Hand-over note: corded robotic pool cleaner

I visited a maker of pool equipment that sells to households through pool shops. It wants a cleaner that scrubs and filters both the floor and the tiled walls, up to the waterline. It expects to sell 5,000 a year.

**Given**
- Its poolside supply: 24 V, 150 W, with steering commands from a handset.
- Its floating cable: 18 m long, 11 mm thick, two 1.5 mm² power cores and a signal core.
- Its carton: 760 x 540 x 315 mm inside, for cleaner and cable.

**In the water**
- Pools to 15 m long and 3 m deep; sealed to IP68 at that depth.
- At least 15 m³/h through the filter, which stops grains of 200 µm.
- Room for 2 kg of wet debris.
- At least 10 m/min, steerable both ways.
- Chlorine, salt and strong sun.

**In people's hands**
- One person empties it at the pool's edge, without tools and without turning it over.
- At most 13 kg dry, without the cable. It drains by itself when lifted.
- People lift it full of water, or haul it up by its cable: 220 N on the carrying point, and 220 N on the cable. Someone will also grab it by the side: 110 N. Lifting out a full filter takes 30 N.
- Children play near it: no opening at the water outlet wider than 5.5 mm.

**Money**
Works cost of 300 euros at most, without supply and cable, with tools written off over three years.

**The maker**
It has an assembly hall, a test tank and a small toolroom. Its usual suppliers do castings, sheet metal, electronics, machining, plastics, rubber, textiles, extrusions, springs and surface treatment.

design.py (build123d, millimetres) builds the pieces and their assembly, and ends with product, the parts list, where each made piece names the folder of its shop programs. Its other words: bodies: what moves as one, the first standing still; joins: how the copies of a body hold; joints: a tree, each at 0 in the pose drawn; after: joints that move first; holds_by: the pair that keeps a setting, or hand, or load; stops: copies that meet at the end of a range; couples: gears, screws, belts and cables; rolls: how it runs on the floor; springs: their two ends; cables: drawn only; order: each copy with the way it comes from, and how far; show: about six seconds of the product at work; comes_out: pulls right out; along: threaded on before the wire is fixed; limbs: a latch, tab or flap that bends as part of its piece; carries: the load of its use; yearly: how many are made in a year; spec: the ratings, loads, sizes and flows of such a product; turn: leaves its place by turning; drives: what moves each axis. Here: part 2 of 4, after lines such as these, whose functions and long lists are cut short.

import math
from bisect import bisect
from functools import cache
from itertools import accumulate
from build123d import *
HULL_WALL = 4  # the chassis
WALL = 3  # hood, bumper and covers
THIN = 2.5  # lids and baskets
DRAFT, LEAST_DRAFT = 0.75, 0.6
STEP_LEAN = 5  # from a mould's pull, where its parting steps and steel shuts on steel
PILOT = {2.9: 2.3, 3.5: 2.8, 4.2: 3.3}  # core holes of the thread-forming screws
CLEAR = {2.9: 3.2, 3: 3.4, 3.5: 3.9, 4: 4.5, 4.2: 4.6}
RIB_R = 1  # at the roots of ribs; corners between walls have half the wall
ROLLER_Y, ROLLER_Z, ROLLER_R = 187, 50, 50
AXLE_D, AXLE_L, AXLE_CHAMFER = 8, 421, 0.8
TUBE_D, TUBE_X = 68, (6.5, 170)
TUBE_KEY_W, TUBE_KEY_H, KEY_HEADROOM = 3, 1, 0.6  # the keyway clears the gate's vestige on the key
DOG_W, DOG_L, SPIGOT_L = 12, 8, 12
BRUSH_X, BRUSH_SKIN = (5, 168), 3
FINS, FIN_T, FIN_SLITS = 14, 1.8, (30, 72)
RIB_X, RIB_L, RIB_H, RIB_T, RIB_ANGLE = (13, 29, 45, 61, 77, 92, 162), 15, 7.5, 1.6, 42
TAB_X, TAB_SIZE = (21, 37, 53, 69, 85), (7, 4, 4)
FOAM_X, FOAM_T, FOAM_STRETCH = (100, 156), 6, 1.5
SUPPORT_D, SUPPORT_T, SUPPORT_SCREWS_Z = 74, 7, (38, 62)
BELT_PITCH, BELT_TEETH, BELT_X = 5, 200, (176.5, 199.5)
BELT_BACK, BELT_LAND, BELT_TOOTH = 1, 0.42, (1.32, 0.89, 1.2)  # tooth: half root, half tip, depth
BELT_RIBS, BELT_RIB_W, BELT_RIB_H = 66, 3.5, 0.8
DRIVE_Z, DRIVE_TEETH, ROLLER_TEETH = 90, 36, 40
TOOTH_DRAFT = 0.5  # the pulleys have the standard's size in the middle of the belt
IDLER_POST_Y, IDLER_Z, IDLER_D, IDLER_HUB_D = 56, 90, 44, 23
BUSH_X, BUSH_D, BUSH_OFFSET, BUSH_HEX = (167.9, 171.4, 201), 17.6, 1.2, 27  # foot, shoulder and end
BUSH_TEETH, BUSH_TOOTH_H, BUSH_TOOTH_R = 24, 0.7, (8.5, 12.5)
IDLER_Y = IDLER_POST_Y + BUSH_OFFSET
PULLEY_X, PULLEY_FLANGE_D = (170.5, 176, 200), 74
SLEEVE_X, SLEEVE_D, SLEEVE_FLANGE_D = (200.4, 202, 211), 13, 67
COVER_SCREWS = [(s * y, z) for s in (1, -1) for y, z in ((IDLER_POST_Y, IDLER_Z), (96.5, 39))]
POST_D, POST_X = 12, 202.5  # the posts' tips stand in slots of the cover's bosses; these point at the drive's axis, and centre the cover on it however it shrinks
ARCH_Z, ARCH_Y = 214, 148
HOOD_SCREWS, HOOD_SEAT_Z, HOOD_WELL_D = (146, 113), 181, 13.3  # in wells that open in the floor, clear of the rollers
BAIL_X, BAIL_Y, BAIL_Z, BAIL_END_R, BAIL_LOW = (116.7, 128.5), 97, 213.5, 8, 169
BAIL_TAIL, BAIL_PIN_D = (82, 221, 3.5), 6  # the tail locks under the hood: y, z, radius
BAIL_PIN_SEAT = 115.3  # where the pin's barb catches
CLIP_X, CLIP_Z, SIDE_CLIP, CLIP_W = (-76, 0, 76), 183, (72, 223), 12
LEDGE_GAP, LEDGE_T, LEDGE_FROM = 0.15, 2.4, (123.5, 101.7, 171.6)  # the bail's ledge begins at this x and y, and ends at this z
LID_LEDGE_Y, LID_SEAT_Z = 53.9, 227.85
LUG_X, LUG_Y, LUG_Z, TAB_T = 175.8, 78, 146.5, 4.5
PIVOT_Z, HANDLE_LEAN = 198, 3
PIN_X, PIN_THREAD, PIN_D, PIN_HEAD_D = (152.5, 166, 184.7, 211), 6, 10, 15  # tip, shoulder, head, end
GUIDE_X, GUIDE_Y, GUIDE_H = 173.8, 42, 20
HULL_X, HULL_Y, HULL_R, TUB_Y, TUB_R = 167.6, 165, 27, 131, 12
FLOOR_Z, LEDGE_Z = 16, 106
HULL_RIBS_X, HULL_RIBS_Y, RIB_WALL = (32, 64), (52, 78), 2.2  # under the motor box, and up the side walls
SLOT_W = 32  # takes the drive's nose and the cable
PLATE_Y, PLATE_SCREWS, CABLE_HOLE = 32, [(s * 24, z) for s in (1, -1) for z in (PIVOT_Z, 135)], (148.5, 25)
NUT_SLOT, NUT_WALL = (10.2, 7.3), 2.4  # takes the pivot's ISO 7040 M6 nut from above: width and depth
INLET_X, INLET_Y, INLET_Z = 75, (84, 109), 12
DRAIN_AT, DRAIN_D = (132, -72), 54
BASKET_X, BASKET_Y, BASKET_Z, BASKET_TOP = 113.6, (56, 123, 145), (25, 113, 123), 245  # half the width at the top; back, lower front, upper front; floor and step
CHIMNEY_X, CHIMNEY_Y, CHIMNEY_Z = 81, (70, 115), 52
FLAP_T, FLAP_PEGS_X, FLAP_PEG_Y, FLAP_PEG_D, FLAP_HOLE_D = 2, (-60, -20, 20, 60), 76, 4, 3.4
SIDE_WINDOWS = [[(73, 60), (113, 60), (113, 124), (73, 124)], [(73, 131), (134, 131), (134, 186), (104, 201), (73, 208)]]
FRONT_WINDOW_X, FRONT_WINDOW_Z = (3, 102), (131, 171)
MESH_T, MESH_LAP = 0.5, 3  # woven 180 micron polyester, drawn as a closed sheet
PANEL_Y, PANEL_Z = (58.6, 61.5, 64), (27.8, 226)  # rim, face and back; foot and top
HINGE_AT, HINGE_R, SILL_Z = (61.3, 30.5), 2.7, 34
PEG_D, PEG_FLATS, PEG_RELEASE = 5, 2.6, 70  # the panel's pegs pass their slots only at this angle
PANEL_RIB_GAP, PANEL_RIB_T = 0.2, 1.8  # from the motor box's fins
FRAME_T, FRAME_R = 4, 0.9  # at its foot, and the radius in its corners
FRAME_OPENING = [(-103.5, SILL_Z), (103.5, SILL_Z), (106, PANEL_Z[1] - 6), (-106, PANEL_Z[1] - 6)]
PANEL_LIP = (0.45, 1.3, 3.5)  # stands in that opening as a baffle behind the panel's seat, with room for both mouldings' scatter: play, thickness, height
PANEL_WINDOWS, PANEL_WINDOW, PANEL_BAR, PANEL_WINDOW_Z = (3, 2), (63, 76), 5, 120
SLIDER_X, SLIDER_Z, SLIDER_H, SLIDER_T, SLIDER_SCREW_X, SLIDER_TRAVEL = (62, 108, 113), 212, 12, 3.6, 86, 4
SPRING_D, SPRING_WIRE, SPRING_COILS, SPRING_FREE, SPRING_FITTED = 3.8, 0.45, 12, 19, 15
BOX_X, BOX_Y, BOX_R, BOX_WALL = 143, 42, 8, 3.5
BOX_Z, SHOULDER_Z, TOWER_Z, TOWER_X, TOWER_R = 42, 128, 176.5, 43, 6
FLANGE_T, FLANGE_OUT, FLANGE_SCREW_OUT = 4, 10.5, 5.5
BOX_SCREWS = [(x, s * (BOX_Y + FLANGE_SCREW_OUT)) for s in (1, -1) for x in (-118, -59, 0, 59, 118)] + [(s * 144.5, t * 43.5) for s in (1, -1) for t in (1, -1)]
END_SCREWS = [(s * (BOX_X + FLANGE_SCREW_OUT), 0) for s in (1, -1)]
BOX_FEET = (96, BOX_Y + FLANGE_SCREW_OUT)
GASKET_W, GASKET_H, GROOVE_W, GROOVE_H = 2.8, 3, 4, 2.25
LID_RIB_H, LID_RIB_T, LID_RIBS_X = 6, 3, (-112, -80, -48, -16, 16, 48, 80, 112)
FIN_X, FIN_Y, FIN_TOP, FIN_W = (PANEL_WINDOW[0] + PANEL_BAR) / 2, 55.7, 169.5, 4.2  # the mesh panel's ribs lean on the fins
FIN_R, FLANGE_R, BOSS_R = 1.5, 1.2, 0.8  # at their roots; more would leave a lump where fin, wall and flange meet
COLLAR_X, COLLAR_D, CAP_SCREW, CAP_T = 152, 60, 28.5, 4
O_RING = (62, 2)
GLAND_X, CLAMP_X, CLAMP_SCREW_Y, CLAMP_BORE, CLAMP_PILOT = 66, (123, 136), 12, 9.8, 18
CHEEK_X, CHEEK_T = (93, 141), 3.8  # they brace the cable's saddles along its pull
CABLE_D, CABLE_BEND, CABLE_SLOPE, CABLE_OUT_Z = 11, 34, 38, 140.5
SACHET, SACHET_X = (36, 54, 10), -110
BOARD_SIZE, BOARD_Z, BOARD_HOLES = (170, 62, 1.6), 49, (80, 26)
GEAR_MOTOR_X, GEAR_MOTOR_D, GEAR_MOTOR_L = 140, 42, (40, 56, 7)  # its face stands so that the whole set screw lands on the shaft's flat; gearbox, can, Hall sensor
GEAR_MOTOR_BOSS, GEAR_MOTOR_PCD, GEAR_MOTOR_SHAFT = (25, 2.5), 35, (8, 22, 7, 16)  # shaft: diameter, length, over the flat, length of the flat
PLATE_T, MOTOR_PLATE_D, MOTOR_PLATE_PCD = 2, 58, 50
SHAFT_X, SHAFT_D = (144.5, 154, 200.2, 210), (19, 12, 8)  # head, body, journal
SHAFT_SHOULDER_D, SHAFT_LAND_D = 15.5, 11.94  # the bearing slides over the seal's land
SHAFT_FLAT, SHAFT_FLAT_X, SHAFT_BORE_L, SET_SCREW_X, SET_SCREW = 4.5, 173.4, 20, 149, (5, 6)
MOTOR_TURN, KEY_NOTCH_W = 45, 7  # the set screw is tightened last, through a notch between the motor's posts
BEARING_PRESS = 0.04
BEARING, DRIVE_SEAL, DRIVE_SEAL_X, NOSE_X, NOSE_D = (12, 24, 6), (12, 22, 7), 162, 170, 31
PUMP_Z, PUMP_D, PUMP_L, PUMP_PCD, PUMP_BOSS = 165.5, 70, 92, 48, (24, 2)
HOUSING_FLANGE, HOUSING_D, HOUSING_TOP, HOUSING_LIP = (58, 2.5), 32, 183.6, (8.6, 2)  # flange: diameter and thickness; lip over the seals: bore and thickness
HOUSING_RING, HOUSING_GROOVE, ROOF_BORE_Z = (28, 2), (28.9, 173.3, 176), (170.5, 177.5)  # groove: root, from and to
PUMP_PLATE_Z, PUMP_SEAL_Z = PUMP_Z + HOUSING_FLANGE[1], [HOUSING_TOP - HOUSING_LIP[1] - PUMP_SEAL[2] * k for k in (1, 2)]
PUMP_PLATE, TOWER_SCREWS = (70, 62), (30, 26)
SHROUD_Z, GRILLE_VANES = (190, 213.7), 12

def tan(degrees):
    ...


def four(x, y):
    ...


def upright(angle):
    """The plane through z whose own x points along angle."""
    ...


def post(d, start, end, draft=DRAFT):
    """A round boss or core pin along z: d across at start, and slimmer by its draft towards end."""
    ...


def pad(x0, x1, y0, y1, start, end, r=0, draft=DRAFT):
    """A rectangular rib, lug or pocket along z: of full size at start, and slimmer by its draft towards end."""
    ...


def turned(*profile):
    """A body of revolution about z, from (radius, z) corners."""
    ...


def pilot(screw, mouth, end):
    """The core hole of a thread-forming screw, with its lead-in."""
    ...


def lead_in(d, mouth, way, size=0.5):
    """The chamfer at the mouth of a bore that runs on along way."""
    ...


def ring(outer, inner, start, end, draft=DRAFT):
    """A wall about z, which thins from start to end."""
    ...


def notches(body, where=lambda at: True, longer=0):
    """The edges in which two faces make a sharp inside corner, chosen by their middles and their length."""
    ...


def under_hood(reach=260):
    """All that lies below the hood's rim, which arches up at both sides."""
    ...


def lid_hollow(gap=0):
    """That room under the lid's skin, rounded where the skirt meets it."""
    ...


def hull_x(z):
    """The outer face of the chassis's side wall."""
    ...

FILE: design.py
@cache
def hull(wall=0):
    """The chassis's outer body, or the room in it: a tub between the rollers that widens above them."""
    top, step = 230 + wall, LEDGE_Z + wall
    x, y, tub = hull_x(top) - wall, *[size + (top - LEDGE_Z) * tan(DRAFT) - wall for size in (HULL_Y, TUB_Y)]
    with BuildPart() as body:
        add(pad(-x, x, -y, y, top, step, r=HULL_R - wall))
        if wall:  # the corner over the ledge
            fillet(body.edges().group_by(Axis.Z)[0], HULL_WALL / 2)
        add(pad(-x, x, -tub, tub, top, FLOOR_Z + wall, r=TUB_R - wall))
        fillet(body.edges().group_by(Axis.Z)[0], 8 - wall)
        if not wall:  # and the corner under it
            half = [(TUB_Y - HULL_WALL * tan(DRAFT), step - HULL_WALL), (TUB_Y, step), (TUB_Y + HULL_WALL, step), (TUB_Y + HULL_WALL, step + 1)]
            with BuildSketch(Plane.YZ) as cove:
                Polygon(*half, *[(-a, z) for a, z in half[::-1]], align=None)
                fillet(cove.vertices().filter_by(lambda corner: abs(abs(corner.X) - TUB_Y) < 0.01), HULL_WALL / 2)
            extrude(amount=HULL_X - TUB_R - 1, both=True)
    return body.part


def post_d(x):
    """A side cover's post, across at x."""
    return POST_D - 2 * (x - BUSH_X[0]) * tan(LEAST_DRAFT)


def bush_teeth(count, grow=0):
    """Radial V ridges on the seat of an idler's bush, or the grooves that take them."""
    (inner, outer), foot, high = BUSH_TOOTH_R, BUSH_X[0], BUSH_TOOTH_H + grow
    with BuildPart(mode=Mode.PRIVATE) as tooth:
        with BuildSketch(Plane.YZ.offset(inner - grow)):
            Polygon((-high - 0.2, foot - 0.2), (high + 0.2, foot - 0.2), (0, foot + high), align=None)
        extrude(amount=outer - inner + 2 * grow)
    return [Rot(0, 0, 360 * k / count) * tooth.part for k in range(count)]


def make_chassis():
    floor, (y0, y1) = FLOOR_Z + HULL_WALL, INLET_Y
    with BuildPart() as chassis:
        add(hull())
        add(hull(HULL_WALL), mode=Mode.SUBTRACT)
        add(under_hood(), mode=Mode.INTERSECT)
        with BuildPart(mode=Mode.PRIVATE) as side:
            with Locations(Plane.YZ):
                for y, z in COVER_SCREWS:  # posts of the side cover; the upper two carry the idlers' bushes, and end short so that the cover clamps these
                    with Locations((y, z)):
                        root = hull_x(z) - 1
                        add(post(post_d(root), root, POST_X - 0.2 * (z == IDLER_Z), LEAST_DRAFT))
                        if z == IDLER_Z:
                            add([post(BUSH_HEX, root, BUSH_X[0]), *bush_teeth(BUSH_TEETH // 2)])
                        else:
                            add(turned((0, root), (POST_D / 2 + 3, root), (POST_D / 2 - 0.5, root + 3.5), (0, root + 3.5)))
            for y in (LUG_Y, -LUG_Y):  # lugs of the bumper
                add(pad(HULL_X, LUG_X + 5, y - 8, y + 8, LUG_Z, LUG_Z - WALL, r=2))
                add(pad(HULL_X - 1, LUG_X - 2, y - 1.2, y + 1.2, LUG_Z - 1, LUG_Z - 14))
                with Locations((LUG_X, y)):
                    add(post(9, LUG_Z - 1, LUG_Z - 16))
            for s in (1, -1):  # ribs
                add([pad(HULL_X - 12, HULL_X - 3, s * y - RIB_WALL / 2 - 0.5, s * y + RIB_WALL / 2 + 0.5, floor, LEDGE_Z, draft=LEAST_DRAFT) for y in HULL_RIBS_Y])
                add(pad(HOOD_SCREWS[0], HULL_X - 3, s * HOOD_SCREWS[1] - RIB_WALL / 2 - 0.5, s * HOOD_SCREWS[1] + RIB_WALL / 2 + 0.5, floor, LEDGE_Z, draft=LEAST_DRAFT))
            add([pad(x - RIB_WALL / 2, x + RIB_WALL / 2, -BOX_Y - 3, BOX_Y + 3, floor, floor + 11) for x in (*HULL_RIBS_X, BOX_FEET[0])])
        with BuildPart(mode=Mode.PRIVATE) as bay_floor:
            x, (c0, c1) = CHIMNEY_X - THIN - 0.6, CHIMNEY_Y
            add(pad(-x, x, c0 + THIN + 0.6, c1 - THIN - 0.6, floor, BASKET_Z[0] + 8, r=3))  # collar that rises into the basket
            add(pad(-CHIMNEY_X, CHIMNEY_X, c0, c1, floor, BASKET_Z[0], r=5.5))  # the basket's floor seals on this land, and suction presses it down
            add(pad(2 - x, x - 2, c0 + THIN + 2.6, c1 - THIN - 2.6, BASKET_Z[0] + 8, floor, r=1.5), mode=Mode.SUBTRACT)
            add(pad(-INLET_X - THIN, INLET_X + THIN, y0 - THIN, y1 + THIN, FLOOR_Z, INLET_Z, r=5))  # suction lip
            for s in (1, -1):
                add(pad(s * 98 - 1, s * 98 + 1, BASKET_Y[0] + 2, TUB_Y - 2.5, floor, BASKET_Z[0] - 0.2))  # these keep the basket from rocking
                add(pad(s * 114.5 - 1.8, s * 114.5 + 1.8, 60, TUB_Y - 2.5, floor, 58))  # and it stands between these
        with PolarLocations(0, 2):
            add([side.part, bay_floor.part])
        add(post(9, FLOOR_Z, INLET_Z))  # the sprue's boss
        add(post(3.6, floor, FLOOR_Z), mode=Mode.SUBTRACT)
        with Locations(*four(*BOX_FEET)):
            add(post(10, floor, BOX_Z - FLANGE_T))
            add(pilot(4.2, BOX_Z - FLANGE_T, floor), mode=Mode.SUBTRACT)
        with Locations(*four(*HOOD_SCREWS)):
            add(post(HOOD_WELL_D + 2 * THIN, floor - 1, HOOD_SEAT_Z))
        roots = notches(chassis, lambda at: abs(at.X) < HULL_X - 3.7 and abs(at.Y) < TUB_Y - 3 and abs(at.Z - BASKET_Z[0]) > 0.1)
        fillet(roots, RIB_R)  # ribs, posts and lips in the tub, all but the baskets' seats
        with Locations(*four(*HOOD_SCREWS)):
            add(post(HOOD_WELL_D, FLOOR_Z, HOOD_SEAT_Z - WALL), mode=Mode.SUBTRACT)
            add(post(CLEAR[4.2], HOOD_SEAT_Z - WALL, HOOD_SEAT_Z, 0), mode=Mode.SUBTRACT)
        with BuildPart(mode=Mode.PRIVATE) as holes:
            with BuildSketch(Plane.YZ.offset(HULL_X - 8)):
                Polygon((-SLOT_W / 2, DRIVE_Z), (SLOT_W / 2, DRIVE_Z), (SLOT_W / 2 + 1.5, 230), (-SLOT_W / 2 - 1.5, 230), align=None)
                with Locations((0, DRIVE_Z)):
                    Circle(SLOT_W / 2)
                with Locations(*PLATE_SCREWS):
                    Circle(CLEAR[3.5] / 2)
            extrude(amount=12, dir=(1, 0, 0))
            with Locations(Plane.YZ):
                with Locations(*COVER_SCREWS):
                    add(pilot(4.2, POST_X, HULL_X + 1))
            with Locations((LUG_X, LUG_Y), (LUG_X, -LUG_Y)):
                add(post(PILOT[4.2] + 0.35, LUG_Z - 16, LUG_Z, LEAST_DRAFT))
            add(pad(-INLET_X, INLET_X, y0, y1, INLET_Z - 1, floor + 0.5, r=2.5))
            with Locations(Plane.XZ):
                with Locations(*[(0, z) for z in SUPPORT_SCREWS_Z]):
                    add(post(CLEAR[3.5], TUB_Y - 6, TUB_Y + 1, 0))
            with Locations(DRAIN_AT):  # drain openings round the flap's stem
                add(post(6, FLOOR_Z, floor, 0))
                with PolarLocations(15.5, 6):
                    add(post(11, FLOOR_Z, floor))
        with PolarLocations(0, 2):
            add(holes.part, mode=Mode.SUBTRACT)
    return chassis.part


def plate_x(z):
    """The pivot plate's inner face."""
    return hull_x(z) - HULL_WALL - WALL


def make_pivot_plate():
    """Shuts the chassis's slot from inside, and carries the handle's pin and its nut"""
    inner, (nut, deep) = plate_x(PIVOT_Z), NUT_SLOT
    with BuildPart() as plate:
        with BuildSketch(Plane.YZ.offset(inner)):
            with Locations((0, (DRIVE_Z + ARCH_Z) / 2)):
                RectangleRounded(2 * PLATE_Y, ARCH_Z - DRIVE_Z - 4, 8)
            with Locations((0, DRIVE_Z)):
                Circle(SLOT_W / 2, mode=Mode.SUBTRACT)
        extrude(amount=5, both=True)
        add(hull(HULL_WALL), mode=Mode.INTERSECT)
        add(hull(HULL_WALL + WALL), mode=Mode.SUBTRACT)
        with Locations(Plane.YZ):
            for y, z in PLATE_SCREWS:
                with Locations((y, z)):
                    add(post(8, plate_x(z) + 1, hull_x(z) - 14))
                    add(pilot(3.5, hull_x(z) - HULL_WALL + 0.1, hull_x(z) - 15), mode=Mode.SUBTRACT)
            for s in (1, -1):  # rails that stand in the slot
                add(pad(s * (SLOT_W / 2 - 0.8) - 1, s * (SLOT_W / 2 - 0.8) + 1, 125, 185, inner + 1, hull_x(125) - 0.3))
            with Locations((0, PIVOT_Z)):
                add(post(PIN_D + 6.5, inner + 1, hull_x(PIVOT_Z) - 0.3))
                add(post(17, inner + 1, inner - deep - NUT_WALL))
                add(post(PIN_D + 0.15, PIN_X[1], hull_x(PIVOT_Z), 0), mode=Mode.SUBTRACT)
                add(post(PIN_THREAD + 0.4, inner - deep - NUT_WALL, PIN_X[1], 0), mode=Mode.SUBTRACT)
            with Locations((0, CABLE_HOLE[0])):
                add(post(CABLE_HOLE[1], inner - 5, inner + 5, 0), mode=Mode.SUBTRACT)
        fillet(notches(plate, lambda at: at.X < plate_x(at.Z) + 0.1 or 130 < at.Z < 180 and abs(at.Y) < SLOT_W / 2 - 1), RIB_R)  # round the posts, and between the rails
        with BuildSketch(Plane.YZ.offset(inner)):  # the M6 nut drops into this slot, whose back wall holds it against the entering pin
            with Locations((0, PIVOT_Z)):
                RegularPolygon(nut / 2, 6, major_radius=False, rotation=90)
                Polygon((-nut / 2, 0), (nut / 2, 0), (nut / 2 + 0.3, 10), (-nut / 2 - 0.3, 10), align=None)
        extrude(amount=-deep, mode=Mode.SUBTRACT)
    return plate.part


def make_pivot_guide():
    with BuildPart() as guide:
        with Locations(Plane.YZ * Pos(0, PIVOT_Z)):
            add(pad(-GUIDE_Y, GUIDE_Y, -GUIDE_H / 2, GUIDE_H / 2, HULL_X, GUIDE_X, r=5, draft=1.5))
            for s in (1, -1):  # sunk tracks, which hide the screws' heads from the handle
                add(pad(*sorted((s * 12, s * (GUIDE_Y - 3))), -5, 5, GUIDE_X, GUIDE_X - 3.1, r=4, draft=2), mode=Mode.SUBTRACT)
            add(post(PIN_D + 0.15, HULL_X, GUIDE_X, 0), mode=Mode.SUBTRACT)
            add(lead_in(PIN_D + 0.15, GUIDE_X, -1), mode=Mode.SUBTRACT)
            with Locations(*[(y, 0) for y, z in PLATE_SCREWS if z == PIVOT_Z]):
                add(post(CLEAR[3.5], HULL_X, GUIDE_X, 0), mode=Mode.SUBTRACT)
        add(hull(), mode=Mode.SUBTRACT)
    return guide.part


def make_drain_flap():
    """An umbrella under the floor: suction holds it shut, and the water's weight opens it on lifting"""
    floor = FLOOR_Z + HULL_WALL
    with BuildPart() as flap:
        with BuildSketch(Plane.XZ):
            Polygon((0, FLOOR_Z - 2.5), (6, FLOOR_Z - 2.5), (DRAIN_D / 2, FLOOR_Z - 1), (DRAIN_D / 2, FLOOR_Z), (3, FLOOR_Z), (3, floor), (3.6, floor + 0.1),
                    (3.6, floor + 0.7), (1.8, floor + 4.5), (0, floor + 4.5), align=None)
        revolve(axis=Axis.Z)
    return flap.part


# ---------------------------------------------------------------- rollers and belt drives; round pieces lie along z, which is x in the robot

def pitch_r(teeth):
    return teeth * BELT_PITCH / (2 * math.pi)


def pulley_teeth(teeth, start, end):
    """The toothed drum of a T5 pulley, with a groove on +y."""
    top = pitch_r(teeth) - BELT_LAND
    root, tip, depth = BELT_TOOTH
    with BuildPart() as drum:
        for z in (start, end):
            slim = (z - (start + end) / 2) * tan(TOOTH_DRAFT)
            flank = [(root + 0.3 + 1.3 * slim, top - slim), (tip + 0.2 + 1.3 * slim, top - depth - 0.4 - slim)]
            groove = [(-along, r) for along, r in flank] + flank[::-1]
            turns = [(2 * math.pi * k / teeth + along / pitch_r(teeth) + math.pi / 2, r) for k in range(teeth) for along, r in groove]
            with BuildSketch(Plane.XY.offset(z)):
                Polygon(*[(r * math.cos(a), r * math.sin(a)) for a, r in turns], align=None)
        loft(ruled=True)
    return drum.part


def axle_bore(start, middle, end):
    """A water-lubricated bore, narrowest where its two core pins meet."""
    r = AXLE_D / 2 + 0.12
    out = lambda z: r + abs(z - middle) * tan(LEAST_DRAFT)
    return turned((0, start), (out(start) + 0.4, start), (out(start), start + 0.4), (r, middle), (out(end), end - 0.4), (out(end) + 0.4, end), (0, end))


def make_roller_pulley():
    flange, drum, end = PULLEY_X
    web, spigot, bore = drum - THIN, flange - SPIGOT_L, TUBE_D - 4.4
    with BuildPart() as pulley:
        add(pulley_teeth(ROLLER_TEETH, drum, end))
        add(post(54.6, end, drum), mode=Mode.SUBTRACT)
        add(turned((0, web), (PULLEY_FLANGE_D / 2 - 2.6, web), (PULLEY_FLANGE_D / 2 - 2.5, flange), (PULLEY_FLANGE_D / 2 - 0.6, flange), (PULLEY_FLANGE_D / 2, flange + 1),
                   (PULLEY_FLANGE_D / 2, drum - 1), (PULLEY_FLANGE_D / 2 - 1, drum), (0, drum)))
        add(ring(bore - 0.55, bore - 5.4, web, spigot, LEAST_DRAFT))
        add(post(14.4, drum, end))
        add(post(14.4, web, spigot + 4))
        fillet(notches(pulley).filter_by(GeomType.CIRCLE), THIN / 2)
        with PolarLocations(0, 2):  # dogs
            add(pad(bore / 2 - 1.5, TUBE_D / 2 - 0.6, -DOG_W / 2, DOG_W / 2, web, TUBE_X[1] - DOG_L, draft=LEAST_DRAFT))
        add(axle_bore(spigot + 4, drum, end), mode=Mode.SUBTRACT)
        with PolarLocations(16.5, 4, 45):  # the roller floods through these
            add(post(11, web, drum, 0), mode=Mode.SUBTRACT)
    return pulley.part


def make_roller_hub():
    """Closes the tube's inner end; the centre support keeps it in"""
    face, seat, bore = SUPPORT_T / 2 + 0.3, TUBE_X[0], TUBE_D - 4.4
    with BuildPart() as hub:
        add(post(TUBE_D - 1, seat, seat - 2, 0))
        add(ring(bore - 0.55, bore - 5.4, seat, seat + SPIGOT_L, LEAST_DRAFT))
        with PolarLocations(0, 2, 90):  # dogs
            add(pad(bore / 2 - 1.5, TUBE_D / 2 - 0.8, -DOG_W / 2, DOG_W / 2, seat, seat + DOG_L, draft=LEAST_DRAFT))
        add(post(14.4, seat - 1, face))
        add(post(14.4, seat, seat + 16))
        add(axle_bore(face, seat, seat + 16), mode=Mode.SUBTRACT)
        with PolarLocations(18, 4, 45):
            add(post(13, seat - 2, seat, 0), mode=Mode.SUBTRACT)
    return hub.part


def make_roller_tube():
    """Keys drive the brush; notches take the dogs of pulley and hub"""
    (start, end), r = TUBE_X, TUBE_D / 2
    middle = (start + end) / 2
    with BuildPart() as tube:
        add(turned((r - 2.2, start), (r, start), (r, end), (r - 2.2, end), (r - 2.2 - (end - middle) * tan(LEAST_DRAFT), middle)))
        with PolarLocations(0, 2):
            add(pad(r - 1, r + TUBE_KEY_H, -TUBE_KEY_W / 2, TUBE_KEY_W / 2, start, end - DOG_L - 2, draft=0))
            add(pad(r - 6, r + 2, -DOG_W / 2 - 0.15, DOG_W / 2 + 0.15, end + 0.5, end - DOG_L - 0.3, draft=LEAST_DRAFT), mode=Mode.SUBTRACT)
        with PolarLocations(0, 2, 90):
            add(pad(r - 6, r + 2, -DOG_W / 2 - 0.15, DOG_W / 2 + 0.15, start - 0.5, start + DOG_L + 0.3, draft=LEAST_DRAFT), mode=Mode.SUBTRACT)
    return tube.part


def make_brush():
    (start, end), inner = BRUSH_X, TUBE_D / 2
    skin, seat, (f0, f1) = inner + BRUSH_SKIN, ROLLER_R - FOAM_T, FOAM_X
    with BuildPart(mode=Mode.PRIVATE) as row:
        with BuildSketch(Plane.XZ):  # a fin, lower under the foam ring
            Polygon((skin - 1, start), (ROLLER_R, start), (ROLLER_R, f0 - 0.3), (seat, f0 - 0.3), (seat, f1 + 0.3), (ROLLER_R, f1 + 0.3), (ROLLER_R, end), (skin - 1, end), align=None)
            with Locations(*[(ROLLER_R, x) for x in FIN_SLITS]):
                Rectangle(2 * (ROLLER_R - skin - 3), 1.5, mode=Mode.SUBTRACT)
        extrude(amount=FIN_T / 2, both=True)
        with BuildSketch(upright(90 + 180 / FINS).offset(skin - 1.2)):  # zigzag scrapers between the fins
            for k, x in enumerate(RIB_X):
                with Locations((0, x)):
                    Rectangle(RIB_L if x < f0 else RIB_L - 3, RIB_T, rotation=(-1) ** k * RIB_ANGLE)
        extrude(amount=RIB_H + 1.2)
    with BuildPart() as brush:
        tight = inner - 0.3 - (end - start) / 2 * tan(LEAST_DRAFT)  # stretched over the tube
        add(turned((inner - 0.3, start), (skin, start), (skin, end), (inner - 0.3, end), (tight, (start + end) / 2)))
        with PolarLocations(0, FINS):
            add(row.part)
        with BuildSketch(upright(90 + 180 / FINS).offset(skin - 1.2)):
            with Locations(*[(0, x) for x in TAB_X]):
                RectangleRounded(TAB_SIZE[1], TAB_SIZE[0], 1.5)
        extrude(amount=TAB_SIZE[2] + 1.2)
        with PolarLocations(0, 2):  # keyways
            add(pad(inner - 2, inner + TUBE_KEY_H + KEY_HEADROOM, -TUBE_KEY_W / 2 - 0.1, TUBE_KEY_W / 2 + 0.1, start, end, draft=0), mode=Mode.SUBTRACT)
    return brush.part


def make_foam_ring():
    with BuildPart() as foam:
        with BuildSketch(Plane.XY.offset(FOAM_X[0])):
            Circle(ROLLER_R)
            Circle(ROLLER_R - FOAM_T - FOAM_STRETCH, mode=Mode.SUBTRACT)  # stretched over the fins
        extrude(amount=FOAM_X[1] - FOAM_X[0])
    return foam.part


def make_axle():
    with BuildPart() as axle:
        Cylinder(AXLE_D / 2, AXLE_L)
        chamfer(axle.edges().filter_by(GeomType.CIRCLE), AXLE_CHAMFER)
    return axle.part


def make_centre_support():
    r, half, (low, high) = SUPPORT_D / 2, SUPPORT_T / 2, SUPPORT_SCREWS_Z
    with BuildPart() as support:
        with Locations(Plane.YZ * Pos(ROLLER_Y, ROLLER_Z)):
            add(turned((0, 0), (r, 0), (r - 0.3, half - 1.2), (r - 1.4, half), (r - 2.8, half), (r - 3, 1.3), (7.7, 1.3), (7.5, half), (0, half)))
            add(pad(TUB_Y - ROLLER_Y - 3, 4 - r, low - ROLLER_Z, high - ROLLER_Z, 0, 1.25, draft=0))  # arm
        mirror(about=Plane.YZ)
        with Locations(Plane.XZ):
            with Locations(*[(0, z) for z in SUPPORT_SCREWS_Z]):
                add(post(SUPPORT_T - 0.2, 2 - TUB_Y, r - ROLLER_Y - 4.5, 0))
                add(pilot(3.5, 1.3 - TUB_Y, -TUB_Y - 21.5), mode=Mode.SUBTRACT)
        with Locations(Plane.YZ * Pos(ROLLER_Y, ROLLER_Z)):
            add(axle_bore(-half, 0, half), mode=Mode.SUBTRACT)
        add(hull(), mode=Mode.SUBTRACT)
    return support.part


def make_sleeve():
    """A floating bearing, shut in between pulley and side cover; its flange keeps the belt on"""
    (face, seat, end), r, bore = SLEEVE_X, SLEEVE_D / 2 - 0.1, AXLE_D / 2 + 0.08
    with BuildPart() as sleeve:
        with BuildSketch(Plane.XZ):
            Polygon((bore + 0.5, face), (SLEEVE_FLANGE_D / 2, face), (SLEEVE_FLANGE_D / 2, seat), (r, seat), (r, end - 1), (r - 0.5, end - 0.3), (bore + 0.11, end - 0.3), (bore, face + 0.5), align=None)
        revolve(axis=Axis.Z)
    return sleeve.part


def make_drive_pulley():
    """Two flats drive it, and it is shut in between their ramps and the sleeve"""
    flange, drum, end = PULLEY_X
    with BuildPart() as pulley:
        add(pulley_teeth(DRIVE_TEETH, drum, end))
        add(post(48.2, end, drum), mode=Mode.SUBTRACT)
        add(post(SLEEVE_FLANGE_D, drum, drum - THIN, 0))
        add(post(18.6, drum, end))
        with PolarLocations(0, 6, 30):
            add(pad(8, 25, -1, 1, drum, end - 8))
        fillet(notches(pulley, lambda at: math.hypot(at.X, at.Y) < 25), THIN / 2)
        with BuildSketch(Plane.XY.offset((SHAFT_FLAT_X + end) / 2)):  # bore with two flats, tight where its core pins meet
            Circle(SHAFT_LAND_D / 2 - 0.02)
            Rectangle(2 * SHAFT_FLAT - 0.04, 20, mode=Mode.INTERSECT)
        extrude(amount=(end - SHAFT_FLAT_X) / 2, both=True, taper=-LEAST_DRAFT, mode=Mode.SUBTRACT)
    return pulley.part


def make_idler_bush():
    """Drawn about its post, with the journal off towards +x. It takes the idler's wear, and is changed with it"""
    foot, shoulder, end = BUSH_X
    with BuildPart() as bush:
        with BuildSketch(Plane.XY.offset(foot)):
            RegularPolygon(BUSH_HEX / 2, 6, major_radius=False)
        extrude(amount=shoulder - foot, taper=DRAFT)
        with Locations((BUSH_OFFSET, 0)):
            add(post(BUSH_D, shoulder, end, LEAST_DRAFT))
        add([post(POST_D + 0.1, foot, end, LEAST_DRAFT), lead_in(POST_D + 0.1, foot, 1)], mode=Mode.SUBTRACT)
        add(bush_teeth(BUSH_TEETH, 0.05), mode=Mode.SUBTRACT)
    return bush.part


def make_idler():
    """Polyethylene, which runs wet on the acetal bush"""
    start, end, r, hub = BUSH_X[1] + 0.3, BUSH_X[2] - 0.4, IDLER_D / 2, IDLER_HUB_D / 2
    middle, lean = sum(BELT_X) / 2, 12 * tan(DRAFT)
    bore = lambda z: BUSH_D / 2 + 0.12 - (z - BUSH_X[1]) * tan(LEAST_DRAFT)
    with BuildPart() as idler:
        with BuildSketch(Plane.XZ):
            Polygon((bore(start) + 0.4, start), (hub, start), (hub + 0.3, middle - 1.5), (r - 3.1, middle - 1.5), (r - 2.9, BELT_X[0]), (r - lean, BELT_X[0]), (r, middle),
                    (r - lean, BELT_X[1]), (r - 2.9, BELT_X[1]), (r - 3.1, middle + 1.5), (hub + 0.3, middle + 1.5), (hub, end), (bore(end), end), (bore(start), start + 0.4), align=None)
        revolve(axis=Axis.Z)
    return idler.part


def belt_path():
    """Half of the pitch line, from the top of the drive pulley to the middle of the lower run: (length, start, heading, curvature) for each stretch."""
    idler = IDLER_D / 2 + BELT_BACK + BELT_RIB_H
    wheels = [((0, DRIVE_Z), pitch_r(DRIVE_TEETH)), ((IDLER_Y, IDLER_Z), -idler), ((ROLLER_Y, ROLLER_Z), pitch_r(ROLLER_TEETH))]
    runs = [(math.sqrt(math.dist(a, b) ** 2 - (p - q) ** 2), math.atan2(b[1] - a[1], b[0] - a[0]) - math.asin((p - q) / math.dist(a, b)))
            for (a, p), (b, q) in zip(wheels, wheels[1:])] + [(ROLLER_Y, -math.pi)]
    on = lambda centre, r, heading: (centre[0] - r * math.sin(heading), centre[1] + r * math.cos(heading))
    path, heading = [], 0
    for (centre, r), (length, onward) in zip(wheels, runs):
        path += [((heading - onward) * r, on(centre, r, heading), heading, -1 / r), (length, on(centre, r, onward), onward, 0)]
        heading = onward
    return path


BELT_PATH = belt_path()
BELT_L = 2 * sum(stretch[0] for stretch in BELT_PATH)


def on_belt(s, out):
    """The point that lies s along the pitch line and out outside it."""
    s %= BELT_L
    side, s = (1, s) if s <= BELT_L / 2 else (-1, BELT_L - s)
    for length, (y, z), heading, bend in BELT_PATH:
        if s <= length + 1e-9:
            break
        s -= length
    now = heading + bend * s
    dy, dz = ((math.sin(now) - math.sin(heading)) / bend, (math.cos(heading) - math.cos(now)) / bend) if bend else (s * math.cos(now), s * math.sin(now))
    return side * (y + dy - out * math.sin(now)), z + dz + out * math.cos(now)


def roller_phase():
    """How far the rear roller is turned, so that its pulley's grooves take the belt's teeth."""
    step = BELT_L / BELT_TEETH
    y, z = on_belt((round(sum(stretch[0] for stretch in BELT_PATH[:4]) / step) + ROLLER_TEETH // 4) * step, 0)
    return (math.degrees(math.atan2(z - ROLLER_Z, y - ROLLER_Y)) - 90) % (360 / ROLLER_TEETH)


def make_belt():
    (root, tip, depth), step, ribs = BELT_TOOTH, BELT_L / BELT_TEETH, BELT_RIBS
    tooth = [(-root, -BELT_LAND), (-tip, -BELT_LAND - depth), (tip, -BELT_LAND - depth), (root, -BELT_LAND)]
    w, top = BELT_RIB_W / 2, BELT_BACK + BELT_RIB_H
    rib = [(-w - 0.4, BELT_BACK), (-w, top), (w, top), (w + 0.4, BELT_BACK), (BELT_L / ribs / 2, BELT_BACK)]
    with BuildPart() as belt:
        with BuildSketch(Plane.YZ.offset(BELT_X[0])):
            Polygon(*[on_belt(k * BELT_L / ribs + s, out) for k in range(ribs) for s, out in rib][::-1], align=None)
            Polygon(*[on_belt(k * step + s, out) for k in range(BELT_TEETH) for s, out in tooth][::-1], align=None, mode=Mode.SUBTRACT)
        extrude(amount=BELT_X[1] - BELT_X[0], dir=(1, 0, 0))
    return belt.part


# ---------------------------------------------------------------- filter baskets

def basket_x(z):
    return BASKET_X - (BASKET_TOP - z) * tan(DRAFT)


def basket_front(z):
    return BASKET_Y[2] - (CLIP_Z + 10 - z) * tan(DRAFT)


def basket_section(wall):
    """Between the side walls and above the floor, seen from the back."""
    half = [(basket_x(z) - wall, z) for z in (BASKET_Z[0] + wall, BASKET_TOP + wall)]
    with BuildSketch(Plane.XZ) as section:
        Polygon(*half, *[(-x, z) for x, z in half[::-1]], align=None)
    return section.sketch


@cache
def basket_body(wall=0):
    (back, lower, _), (floor, knee, step), top = BASKET_Y, BASKET_Z, BASKET_TOP + wall
    with BuildPart() as body:
        with BuildSketch(Plane.YZ) as side:
            Polygon((back - wall, floor + wall), (lower - wall - (knee - floor) * tan(DRAFT), floor + wall), (lower - wall, knee + 0.65 * wall),
                    (basket_front(step) - wall, step + 0.65 * wall), (basket_front(top) - wall, top), (back - wall, top), align=None)
            foot, hollow, nose, _ = side.vertices().filter_by(lambda corner: corner.X > back).sort_by(Axis.Y)
            fillet([foot, nose], 2 * THIN - wall)
            fillet(side.vertices().sort_by_distance(hollow)[0], THIN / 2 + wall)
        extrude(amount=BASKET_X + 1, both=True)
        extrude(basket_section(wall), amount=200, dir=(0, 1, 0), mode=Mode.INTERSECT)
        left, *_, right = body.faces().sort_by(Axis.Z)[0].edges().sort_by(Axis.X)
        fillet([left, right], 1.5 * THIN - wall)  # runs on up the front
    return body.part


def side_mesh_plane(side):
    """The inner face of a side wall, with y and z of the basket as its own x and y."""
    return Plane((side * (basket_x(0) - THIN), 0, 0), (0, 1, 0), (1, 0, -side * tan(DRAFT)))


def front_mesh_plane():
    return Plane((0, basket_front(0) - THIN, 0), (-1, 0, 0), (0, 1, -tan(DRAFT)))


def side_mesh_outline():
    (lower, upper), lap = SIDE_WINDOWS, MESH_LAP
    return [(lower[0][0] - lap, lower[0][1] - lap), (lower[1][0] + lap, lower[1][1] - lap), (lower[1][0] + lap, upper[1][1] - lap), (upper[1][0] + lap, upper[1][1] - lap),
            (upper[2][0] + lap, upper[2][1] + lap), (upper[3][0] + 1, upper[3][1] + lap), (upper[4][0] - lap, upper[4][1] + lap)]


def front_mesh_outline():
    x, z0, z1 = FRONT_WINDOW_X[1] + MESH_LAP, FRONT_WINDOW_Z[0] - MESH_LAP, FRONT_WINDOW_Z[1] + MESH_LAP
    return [(-x, z0), (x, z0), (x, z1), (-x, z1)]


def panel_mesh_outline():
    x, z = [(n * (size + PANEL_BAR) - PANEL_BAR) / 2 + MESH_LAP for n, size in zip(PANEL_WINDOWS, PANEL_WINDOW)]
    return [(-x, PANEL_WINDOW_Z - z), (x, PANEL_WINDOW_Z - z), (x, PANEL_WINDOW_Z + z), (-x, PANEL_WINDOW_Z + z)]


def mesh(outline):
    with BuildPart() as sheet:
        with BuildSketch():
            Polygon(*outline, align=None)
        extrude(amount=MESH_T)
    return sheet.part


def make_side_mesh():
    return mesh(side_mesh_outline())


def make_front_mesh():
    return mesh(front_mesh_outline())


def make_panel_mesh():
    return mesh(panel_mesh_outline())


SIDE_MESH_AT = [side_mesh_plane(1).location, side_mesh_plane(-1).offset(-MESH_T).location]
FRONT_MESH_AT = front_mesh_plane().location

PANEL_MESH_AT = Plane.XZ.offset(-PANEL_Y[2]).location


def barb(face, z):
    """Section of a lid clip on an upright face: a ramp above, a flat below."""
    return [(face - 1, z - 1.5), (face + 1.25, z - 1.5), (face + 1.25, z - 1), (face - 0.1, z + 2), (face - 1, z + 2)]


def make_basket():
    floor, seat, (c0, c1) = BASKET_Z[0], PANEL_Y[2] + 0.1, CHIMNEY_Y
    with BuildPart() as basket:
        add(basket_body())
        add(basket_body(THIN), mode=Mode.SUBTRACT)
        extrude(basket_section(THIN), amount=seat + 1, dir=(0, 1, 0), mode=Mode.SUBTRACT)  # square corners for the panel's hinge
        with BuildPart(mode=Mode.PRIVATE) as frame:  # the panel lies against this frame
            with BuildSketch(Plane.XZ.offset(-seat)):
                Polygon((-basket_x(floor) + 1.5, floor + 1.5), (basket_x(floor) - 1.5, floor + 1.5), (BASKET_X - 1, BASKET_TOP), (1 - BASKET_X, BASKET_TOP), align=None)
                Polygon(*FRAME_OPENING, align=None, mode=Mode.SUBTRACT)
            extrude(amount=FRAME_T, dir=(0, 1, 0))
            add(pad(-2 * BASKET_X, 2 * BASKET_X, 0, seat + FRAME_T, floor, BASKET_TOP, draft=LEAST_DRAFT), mode=Mode.INTERSECT)
        add(frame.part)
        add(pad(-CHIMNEY_X, CHIMNEY_X, c0, c1, floor + 1, CHIMNEY_Z, r=5.5))  # the inlet stands above the dirt
        add(pad(THIN - CHIMNEY_X, CHIMNEY_X - THIN, c0 + THIN, c1 - THIN, floor, CHIMNEY_Z - THIN, r=3), mode=Mode.SUBTRACT)
        fillet(notches(basket, longer=10), FRAME_R)
        add(lid_hollow(LEDGE_GAP) + pad(-HULL_X, HULL_X, 0, HULL_Y, 0, CLIP_Z, draft=0), mode=Mode.INTERSECT)
        add(pad(-INLET_X, INLET_X, *INLET_Y, CHIMNEY_Z - 4, CHIMNEY_Z, r=2.5), mode=Mode.SUBTRACT)
        with Locations(*[(x, FLAP_PEG_Y) for x in FLAP_PEGS_X]):
            r, neck = FLAP_PEG_D / 2, CHIMNEY_Z + FLAP_T + 0.1  # the flap buttons over their beads
            add(turned((0, CHIMNEY_Z), (r, CHIMNEY_Z), (r, neck), (r + 0.22, neck + 0.2), (r + 0.22, neck + 0.7), (r - 0.7, neck + 2.4), (0, neck + 2.4)))
        with BuildPart(mode=Mode.PRIVATE) as outside:
            with Locations(Plane.YZ * Pos(BAIL_Y, BAIL_Z)):
                add(post(BAIL_PIN_D + 4.5, basket_x(BAIL_Z) - 1, BAIL_X[0]))
                add(post(BAIL_PIN_D + 1.3, BAIL_X[0], BAIL_PIN_SEAT), mode=Mode.SUBTRACT)
            with BuildSketch(Plane.XZ.offset(-SIDE_CLIP[0])):
                Polygon(*barb(BASKET_X - 0.1, SIDE_CLIP[1]), align=None)
            extrude(amount=CLIP_W / 2, both=True)
        with BuildPart(mode=Mode.PRIVATE) as openings:
            with BuildSketch(Plane.YZ.offset(basket_x(0) - THIN - 1)):
                with Locations((BAIL_Y, BAIL_Z)):
                    Circle(BAIL_PIN_D / 2)
                with Locations(HINGE_AT):
                    Circle(PEG_D / 2 + 0.15)
                    Rectangle(PEG_FLATS + 0.3, 10, rotation=PEG_RELEASE, align=(Align.CENTER, Align.MIN))
                with Locations((PANEL_Y[1] - 1.4, SLIDER_Z)):
                    Rectangle(2.9, 7)
                for window in SIDE_WINDOWS:
                    Polygon(*window, align=None)
            extrude(amount=13, dir=(1, 0, 0))
        add([outside.part, outside.part.mirror(Plane.YZ)])
        add([openings.part, openings.part.mirror(Plane.YZ)], mode=Mode.SUBTRACT)
        with BuildSketch(*[Plane.YZ.offset(x) for x in CLIP_X]):
            Polygon(*barb(BASKET_Y[2] - 0.1, CLIP_Z), align=None)
        extrude(amount=CLIP_W / 2, both=True)
        with BuildSketch(Plane.XZ.offset(-BASKET_Y[2] + 5)):
            with Locations(*[(s * sum(FRONT_WINDOW_X) / 2, sum(FRONT_WINDOW_Z) / 2) for s in (1, -1)]):
                Rectangle(FRONT_WINDOW_X[1] - FRONT_WINDOW_X[0], FRONT_WINDOW_Z[1] - FRONT_WINDOW_Z[0])
        extrude(amount=-6, mode=Mode.SUBTRACT)
        add(basket_meshes(), mode=Mode.SUBTRACT)
    return basket.part


def basket_meshes():
    return [*[at * make_side_mesh() for at in SIDE_MESH_AT], FRONT_MESH_AT * make_front_mesh()]


def make_mesh_panel():
    (rim, face, back), (foot, top) = PANEL_Y, PANEL_Z
    edge = lambda z: basket_x(z) - THIN - 0.5
    half = [(edge(foot), foot), (edge(top), top)]
    with BuildPart() as panel:
        with BuildSketch(Plane.XZ.offset(-face)) as outline:
            Polygon(*half, *[(-x, z) for x, z in half[::-1]], align=None)
        extrude(amount=face - back, taper=1)
        left, *_, right = panel.faces().sort_by(Axis.Y)[-1].edges().sort_by(Axis.X)
        fillet([left, right], FRAME_R)
        with BuildSketch(Plane.XZ.offset(-face)):  # stiffening rim, open for the sliders
            add(outline.sketch_local)
            offset(amount=-2, kind=Kind.INTERSECTION, mode=Mode.SUBTRACT)
            with Locations((0, SLIDER_Z)):
                Rectangle(300, SLIDER_H + 4.4, mode=Mode.SUBTRACT)
        extrude(amount=face - rim)
        with BuildSketch(Plane.YZ):  # rounded about the hinge
            with Locations(HINGE_AT):
                Rectangle(10, 10, align=(Align.CENTER, Align.MAX))
                Circle(HINGE_R - 0.02, mode=Mode.SUBTRACT)
        extrude(amount=BASKET_X, both=True, mode=Mode.SUBTRACT)
        with BuildSketch(Plane.YZ):  # foot, which ends in the pegs
            with Locations(HINGE_AT):
                Circle(PEG_D / 2)
                Rectangle(PEG_FLATS, PEG_D, mode=Mode.INTERSECT)
        extrude(amount=basket_x(HINGE_AT[1]) - 0.1, both=True)
        with BuildSketch(Plane.XZ.offset(-face)):  # ribs behind the bars
            with Locations((0, PANEL_WINDOW_Z)):
                Rectangle(*[n * (size + PANEL_BAR) + PANEL_RIB_T for n, size in zip(PANEL_WINDOWS, PANEL_WINDOW)])
                with GridLocations(PANEL_WINDOW[0] + PANEL_BAR, PANEL_WINDOW[1] + PANEL_BAR, *PANEL_WINDOWS):
                    Rectangle(*[size + PANEL_BAR - PANEL_RIB_T for size in PANEL_WINDOW], mode=Mode.SUBTRACT)
        extrude(amount=face - LID_LEDGE_Y, taper=1)
        split(bisect_by=Plane((0, FIN_Y + PANEL_RIB_GAP, BOX_Z), z_dir=(0, 1, tan(LEAST_DRAFT))))  # they follow the draft of the fins
        fillet(notches(panel, lambda at: abs(at.X) < FRAME_OPENING[1][0] and SILL_Z < at.Z < SLIDER_Z), PANEL_RIB_T / 2)
        with BuildSketch(Plane.XZ.offset(-back)):  # lip
            Polygon(*FRAME_OPENING, align=None)
            offset(amount=-PANEL_LIP[0], kind=Kind.INTERSECTION)
            offset(amount=-PANEL_LIP[1], kind=Kind.INTERSECTION, mode=Mode.SUBTRACT)
        extrude(amount=-PANEL_LIP[2], taper=LEAST_DRAFT)
        with BuildSketch(Plane.XZ.offset(-back)):
            with Locations((0, PANEL_WINDOW_Z)):
                with GridLocations(PANEL_WINDOW[0] + PANEL_BAR, PANEL_WINDOW[1] + PANEL_BAR, *PANEL_WINDOWS):
                    RectangleRounded(*PANEL_WINDOW, 2)
        extrude(amount=back - face, mode=Mode.SUBTRACT)
        with BuildPart(mode=Mode.PRIVATE) as track:
            with Locations(Plane.XZ * Pos(0, SLIDER_Z)):
                for s in (1, -1):
                    add(pad(SLIDER_X[0] - 8, SLIDER_X[1] - 3, s * (SLIDER_H / 2 + 1.1) - 0.9, s * (SLIDER_H / 2 + 1.1) + 0.9, -face, -rim))
                lug = SLIDER_X[0] - SPRING_FITTED
                add(pad(lug - 2.4, lug, -4, 4, -face, SLIDER_T + 0.5 - face))  # the spring's seat
                for s in (1, -1):
                    add(pad(lug - 1, lug + 4, s * 3 - 0.8, s * 3 + 0.8, -face, SLIDER_T - face))
                with Locations((SLIDER_SCREW_X, 0)):
                    add(post(5.6, -face, SLIDER_T + 0.4 - face, 0))
        add([track.part, track.part.mirror(Plane.YZ)])
        with Locations(Plane.XZ):
            with Locations((SLIDER_SCREW_X, SLIDER_Z), (-SLIDER_SCREW_X, SLIDER_Z)):
                add(pilot(2.9, SLIDER_T + 0.4 - face, -back - 0.5), mode=Mode.SUBTRACT)
        add(PANEL_MESH_AT * make_panel_mesh(), mode=Mode.SUBTRACT)
    return panel.part


def make_slider():
    """Its underside lies on z = 0, and its bolt points along +x."""
    (start, end, tip), h = SLIDER_X, SLIDER_H / 2
    with BuildPart() as slider:
        add(pad(start, end, -h, h, 0, SLIDER_T, r=1))
        add(pad(end - 1, tip, -3.2, 3.2, 0, 2.4, r=1))
        with Locations(*[(start + 3 + 4 * k, 0) for k in range(4)]):  # thumb ribs
            add(pad(-0.9, 0.9, 1 - h, h - 1, SLIDER_T, SLIDER_T + 2, draft=5))
        with Locations(Plane.YZ * Pos(0, SLIDER_T / 2)):  # guides the spring
            add(post(SPRING_D - 2 * SPRING_WIRE - 0.4, start + 1, start - 8, 0))
        with BuildSketch():
            with Locations((SLIDER_SCREW_X + SLIDER_TRAVEL / 2, 0)):
                SlotCenterToCenter(SLIDER_TRAVEL - 0.2, 5.8)
        extrude(amount=SLIDER_T, mode=Mode.SUBTRACT)
    return slider.part


def make_slider_spring():
    with BuildPart() as spring:
        add(ring(SPRING_D, SPRING_D - 2 * SPRING_WIRE, 0, SPRING_FITTED, 0))
    return spring.part


def flap_size():
    return 2 * (CHIMNEY_X - 1.5), CHIMNEY_Y[1] - CHIMNEY_Y[0] - 2


def make_inlet_flap():
    with BuildPart() as flap:
        with BuildSketch():
            with Locations((0, sum(CHIMNEY_Y) / 2)):
                RectangleRounded(*flap_size(), 4)
            with Locations(*[(x, FLAP_PEG_Y) for x in FLAP_PEGS_X]):
                Circle(FLAP_HOLE_D / 2, mode=Mode.SUBTRACT)
        extrude(amount=FLAP_T)
    return flap.part


# ---------------------------------------------------------------- motor box, drives and pump

GLAND_TOP = SHOULDER_Z + 27
LOOP_END = (GLAND_X + CABLE_BEND * (1 + math.sin(math.radians(CABLE_SLOPE))), GLAND_TOP + CABLE_BEND * math.cos(math.radians(CABLE_SLOPE)))
CLAMPS = [(x, 0, round(LOOP_END[1] - (x - LOOP_END[0]) * tan(CABLE_SLOPE), 1)) for x in CLAMP_X]


@cache
def box_body(wall=0):
    x, y, step, tower, top = BOX_X - wall, BOX_Y - wall, SHOULDER_Z - wall, TOWER_X - wall, TOWER_Z - wall
    half = [(x + 1, BOX_Z), (x + 1, step), (tower, step), (tower - (top - step) * tan(DRAFT), top)]
    with BuildPart() as body:
        with BuildSketch(Plane.XZ) as side:
            Polygon(*half, *[(-a, z) for a, z in half[::-1]], align=None)
            fillet(side.vertices().filter_by(lambda corner: abs(corner.X) < x and corner.Y < top - 1), BOX_WALL / 2 + wall)
            fillet(side.vertices().group_by(Axis.Y)[-1], TOWER_R - wall)
        extrude(amount=y + 1, both=True)
        add(pad(-x, x, -y, y, BOX_Z, top + 1, r=BOX_R - wall), mode=Mode.INTERSECT)
        fillet(body.faces().sort_by(Axis.Z)[-1].edges().filter_by(Axis.X), 1.5 * BOX_WALL - wall)  # runs on round tower and shoulders
    return body.part


def box_outline(grow):
    with BuildSketch() as outline:
        RectangleRounded(2 * (BOX_X + grow), 2 * (BOX_Y + grow), BOX_R + grow)
    return outline.sketch


def cable_groove(d, way):
    """A U along the cable, about the middle of a clamp, open upward (way 1) or downward (-1)."""
    slope, mouth = math.radians(CABLE_SLOPE), d / 2 + 12 * tan(STEP_LEAN)
    with BuildPart() as groove:
        with BuildSketch(Plane((0, 0, 0), (0, 1, 0), (math.cos(slope), 0, -math.sin(slope)))):
            Circle(d / 2)
            Polygon((-d / 2, 0), (d / 2, 0), (mouth, 12 * way), (-mouth, 12 * way), align=None)
        extrude(amount=22, both=True)
    return groove.part


def cable_anchor():
    """Two saddles between two cheeks, for a pull of 220 N on the cable."""
    (toe, heel), (upper, lower), root = CHEEK_X, CLAMPS, SHOULDER_Z - 3
    with BuildPart(mode=Mode.PRIVATE) as cheek:
        with BuildSketch(Plane.XZ):
            Polygon((toe, root), (heel, root), (lower[0] + 2.5, lower[2] - 2), (upper[0] - 2.5, lower[2] - 2), (toe, SHOULDER_Z + 4.2), align=None)
        extrude(amount=CHEEK_T, both=True)
        add(pad(toe - 2, heel + 2, -CHEEK_T / 2, CHEEK_T / 2, root, upper[2]), mode=Mode.INTERSECT)
    with BuildPart() as anchor:
        with Locations((0, CLAMP_SCREW_Y), (0, -CLAMP_SCREW_Y)):
            add(cheek.part)
        add(pad(toe - 1, toe + 2, 9 - BOX_Y, BOX_Y - 9, root, SHOULDER_Z + 7.5))  # spreads their pull over the roof
        for x, _, z in CLAMPS:
            add(pad(x - 2, x + 2, 2 - CLAMP_SCREW_Y, CLAMP_SCREW_Y - 2, root, z - 0.5))
            with Locations((x, CLAMP_SCREW_Y), (x, -CLAMP_SCREW_Y)):
                add(post(8, root, z, LEAST_DRAFT))
                add(pilot(3.5, z, z - CLAMP_PILOT), mode=Mode.SUBTRACT)
        add(Pos(*[(a + b) / 2 for a, b in zip(upper, lower)]) * cable_groove(CLAMP_BORE, 1), mode=Mode.SUBTRACT)
    return anchor.part


def make_motor_box():
    flange, ceiling, plate = BOX_Z + FLANGE_T, TOWER_Z - BOX_WALL, PUMP_PLATE_Z + PLATE_T
    with BuildPart() as box:
        add(box_body())
        with PolarLocations(0, 2):
            add([pad(x - FIN_W / 2, x + FIN_W / 2, BOX_Y - 6, FIN_Y, BOX_Z, FIN_TOP, draft=LEAST_DRAFT) for x in (FIN_X, -FIN_X)])
        with BuildPart(mode=Mode.PRIVATE) as rib:  # ties a screw's boss to the wall
            with BuildSketch(Plane.XZ):
                Polygon((-8.5, BOX_Z), (-2.5, BOX_Z), (-2.7, BOX_Z + 14), (-4.4, BOX_Z + 50), (-8.5, BOX_Z + 50), align=None)
            extrude(amount=2, both=True)
            add(pad(-10, 0, -1.45, 1.45, BOX_Z, BOX_Z + 56), mode=Mode.INTERSECT)
        outward = lambda x, y: math.degrees(math.atan2(math.copysign(1, y), math.copysign(abs(x) > BOX_X, x)))
        with Locations(*[Pos(x, y) * Rot(0, 0, outward(x, y)) for x, y in BOX_SCREWS]):
            add(rib.part)
        fillet(notches(box), FIN_R)
        extrude(Plane.XY.offset(BOX_Z) * box_outline(FLANGE_OUT), amount=FLANGE_T, taper=DRAFT)
        fillet(notches(box, lambda at: abs(at.Z - flange) < 0.1), FLANGE_R)
        with Locations(*BOX_SCREWS):
            add(post(7.6, flange - 1, BOX_Z + 14))
        fillet(notches(box), BOSS_R)
        with BuildPart(mode=Mode.PRIVATE) as collar:
            with Locations(Plane.YZ * Pos(0, DRIVE_Z)):
                add(post(COLLAR_D + 8.8, BOX_X - 3, COLLAR_X))
                with Locations(*four(CAP_SCREW, CAP_SCREW)):
                    add(post(7.8, BOX_X - 3, COLLAR_X))
                with PolarLocations(0, 4, 45):
                    add(pad(COLLAR_D / 2 + 2, CAP_SCREW * math.sqrt(2) - 2.5, -1.2, 1.2, BOX_X - 3, COLLAR_X - 1))
                add(pad(-3.4, 3.4, flange - 1 - DRIVE_Z, -COLLAR_D / 2 - 2, BOX_X - 3, COLLAR_X))  # boss of the end screw
        with PolarLocations(0, 2):
            add(collar.part)
        add(box_body(BOX_WALL), mode=Mode.SUBTRACT)
        with Locations(*four(*TOWER_SCREWS)):  # the pump's plate hangs under these, and the shroud stands on them
            add(post(8, ceiling, plate))
            add(post(8, TOWER_Z, SHROUD_Z[0]))
            add([pilot(3.5, plate, plate + 8.5), pilot(3.5, SHROUD_Z[0], SHROUD_Z[0] - 9)], mode=Mode.SUBTRACT)
        add([post(HOUSING_D + 6, ceiling, ROOF_BORE_Z[0]), post(HOUSING_D + 6, TOWER_Z, ROOF_BORE_Z[1])])  # this bore centres the seal housing, and with it the motor
        fillet(notches(box, lambda at: abs(at.Z - ceiling) < 0.1, 100), BOX_WALL / 2)
        fillet(notches(box, lambda at: ceiling - 0.1 < at.Z < TOWER_Z + 0.1), RIB_R)
        add([post(HOUSING_D + 0.1, *ROOF_BORE_Z, 0), lead_in(HOUSING_D + 0.1, ROOF_BORE_Z[0], 1, 0.8)], mode=Mode.SUBTRACT)
        with Locations((GLAND_X, 0)):  # for the M20 x 1.5 gland
            add(post(20.2, SHOULDER_Z - BOX_WALL, SHOULDER_Z, 0), mode=Mode.SUBTRACT)
        add(cable_anchor())
        roots = notches(box, lambda at: GLAND_X < at.X < sum(CLAMP_X) / 2 + 0.5 and -0.1 < at.Z - SHOULDER_Z < 5)
        fillet(roots + notches(box, lambda at: at.X > GLAND_X and at.Z > SHOULDER_Z + 9, 20), RIB_R)
        for x, _, z in CLAMPS:  # the posts are cored, and a full wall is left under each screw's hole
            with Locations((x, CLAMP_SCREW_Y), (x, -CLAMP_SCREW_Y)):
                add(post(3.4, SHOULDER_Z - 1.5 * BOX_WALL, z - CLAMP_PILOT - BOX_WALL, LEAST_DRAFT), mode=Mode.SUBTRACT)
        with BuildPart(mode=Mode.PRIVATE) as port:
            with Locations(Plane.YZ * Pos(0, DRIVE_Z)):
                add([post(COLLAR_D, COLLAR_X, BOX_X - 8, LEAST_DRAFT), lead_in(COLLAR_D, COLLAR_X, -1, 0.3)])
                with Locations(*four(CAP_SCREW, CAP_SCREW)):
                    add(pilot(3.5, COLLAR_X, BOX_X - 1.5))
        with PolarLocations(0, 2):
            add(port.part, mode=Mode.SUBTRACT)
        for screws, depth in ((BOX_SCREWS, 11.5), (END_SCREWS, 15)):
            with Locations(*screws):
                add(pilot(3.5, BOX_Z, BOX_Z + depth), mode=Mode.SUBTRACT)
        with Locations(*four(*BOX_FEET)):
            add(post(CLEAR[4.2], BOX_Z, flange, 0), mode=Mode.SUBTRACT)
    return box.part


def make_box_lid():
    with BuildPart() as lid:
        extrude(Plane.XY.offset(BOX_Z) * box_outline(FLANGE_OUT), amount=-FLANGE_T, taper=DRAFT)
        with BuildSketch(Plane.XY.offset(BOX_Z - FLANGE_T)):  # a rib under the gasket, and ribs across
            add(box_outline(0))
            add(box_outline(-LID_RIB_T), mode=Mode.SUBTRACT)
            with Locations(*[(x, 0) for x in LID_RIBS_X]):
                Rectangle(LID_RIB_T - 0.6, 2 * BOX_Y - LID_RIB_T)
        extrude(amount=-LID_RIB_H, taper=1)
        add(post(5.5, BOX_Z - FLANGE_T, BOX_Z - FLANGE_T - LID_RIB_H))  # the sprue's boss
        with BuildSketch(Plane.XY.offset(BOX_Z)):  # spigot
            add(box_outline(-BOX_WALL - 0.3))
            add(box_outline(-BOX_WALL - 2.5), mode=Mode.SUBTRACT)
        extrude(amount=2.5)
        with BuildSketch(Plane.XY.offset(BOX_Z)):  # gasket groove
            add(box_outline(GROOVE_W / 2 - 0.3))
            add(box_outline(-GROOVE_W / 2 - 0.3), mode=Mode.SUBTRACT)
        extrude(amount=-GROOVE_H, mode=Mode.SUBTRACT)
        with Locations((SACHET_X, 0)):  # grips the desiccant
            add(pad(-SACHET[0] / 2 - 1.4, SACHET[0] / 2 + 1.4, -SACHET[1] / 2 - 1.4, SACHET[1] / 2 + 1.4, BOX_Z, BOX_Z + 6.5, r=4.5))
            add(pad(0.2 - SACHET[0] / 2, SACHET[0] / 2 - 0.2, 0.2 - SACHET[1] / 2, SACHET[1] / 2 - 0.2, BOX_Z + 6.5, BOX_Z, r=3), mode=Mode.SUBTRACT)
        with Locations(*four(*BOARD_HOLES)):
            add(post(7, BOX_Z, BOARD_Z))
            add(pilot(2.9, BOARD_Z, BOX_Z - 1.8), mode=Mode.SUBTRACT)
        with Locations(*BOX_SCREWS, *END_SCREWS):
            add(post(CLEAR[3.5], BOX_Z - FLANGE_T, BOX_Z, 0), mode=Mode.SUBTRACT)
        with Locations(*four(*BOX_FEET)):
            add(post(CLEAR[4.2], BOX_Z - FLANGE_T, BOX_Z, 0), mode=Mode.SUBTRACT)
    return lid.part


def make_gasket():
    """Drawn at its free height; the lid squeezes it by a quarter."""
    with BuildPart() as gasket:
        with BuildSketch(Plane.XY.offset(BOX_Z - GROOVE_H)):
            add(box_outline(GASKET_W / 2 - 0.3))
            add(box_outline(-GASKET_W / 2 - 0.3), mode=Mode.SUBTRACT)
        extrude(amount=GASKET_H)
        fillet(gasket.edges().group_by(Axis.Z)[0] + gasket.edges().group_by(Axis.Z)[-1], 0.45 * GASKET_H)
    return gasket.part


def make_drive_cap():
    face, plate, seat = COLLAR_X, GEAR_MOTOR_X + PLATE_T, SHAFT_X[1] + BEARING[2]
    middle = (O_RING[0] + O_RING[1]) / 2
    with BuildPart() as cap:
        add(pad(-CAP_SCREW - 6.5, CAP_SCREW + 6.5, -CAP_SCREW - 6.5, CAP_SCREW + 6.5, face, face + CAP_T, r=6.5))
        add(post(NOSE_D, face + CAP_T, NOSE_X))
        add(ring(COLLAR_D - 0.3, COLLAR_D - 6, face, face - 5))  # pilot
        fillet(notches(cap, lambda at: math.hypot(at.X, at.Y) < COLLAR_D / 2 - 1), THIN / 2)  # round the nose, and inside the pilot
        add(pad(COLLAR_D / 2 - 5, COLLAR_D / 2 + 1, -KEY_NOTCH_W / 2, KEY_NOTCH_W / 2, face - 6, face), mode=Mode.SUBTRACT)
        with PolarLocations(MOTOR_PLATE_PCD / 2, 4, MOTOR_TURN):
            add(post(6.6, face, plate))
            add(pilot(2.9, plate, face + 0.5), mode=Mode.SUBTRACT)
        add(ring(2 * middle + 2.8, 2 * middle - 2.6, face, face + 0.75 * O_RING[1]), mode=Mode.SUBTRACT)  # O-ring groove
        add([post(BEARING[1] - BEARING_PRESS, face, seat, 0), lead_in(BEARING[1], face, 1), post(19, seat, DRIVE_SEAL_X, 0),  # seats of the 6901 bearing and the 12 x 22 x 7 seal
             post(DRIVE_SEAL[1], DRIVE_SEAL_X, NOSE_X, 0), lead_in(DRIVE_SEAL[1], NOSE_X, -1)], mode=Mode.SUBTRACT)
        with Locations(*four(CAP_SCREW, CAP_SCREW)):
            add(post(CLEAR[3.5], face, face + CAP_T, 0), mode=Mode.SUBTRACT)
    return cap.part


def bolt_circle(pcd, start=0):
    return [(pcd / 2 * math.cos(math.radians(start + 90 * k)), pcd / 2 * math.sin(math.radians(start + 90 * k))) for k in range(4)]


MOTOR_PLATE_HOLES = [((0, 0), GEAR_MOTOR_BOSS[0] + 0.2), *[(at, CLEAR[4]) for at in bolt_circle(GEAR_MOTOR_PCD, 45)], *[(at, CLEAR[2.9]) for at in bolt_circle(MOTOR_PLATE_PCD)]]
PUMP_PLATE_HOLES = [((0, 0), HOUSING_D + 1), *[(at, CLEAR[4]) for at in bolt_circle(PUMP_PCD)], *[(at, CLEAR[3.5]) for at in four(*TOWER_SCREWS)]]


def make_motor_plate():
    with BuildPart() as plate:
        with BuildSketch():
            Circle(MOTOR_PLATE_D / 2)
            for at, d in MOTOR_PLATE_HOLES:
                with Locations(at):
                    Circle(d / 2, mode=Mode.SUBTRACT)
        extrude(amount=PLATE_T)
    return plate.part


def make_pump_plate():
    with BuildPart() as plate:
        with BuildSketch():
            RectangleRounded(*PUMP_PLATE, 5)
            for at, d in PUMP_PLATE_HOLES:
                with Locations(at):
                    Circle(d / 2, mode=Mode.SUBTRACT)
        extrude(amount=PLATE_T)
    return plate.part
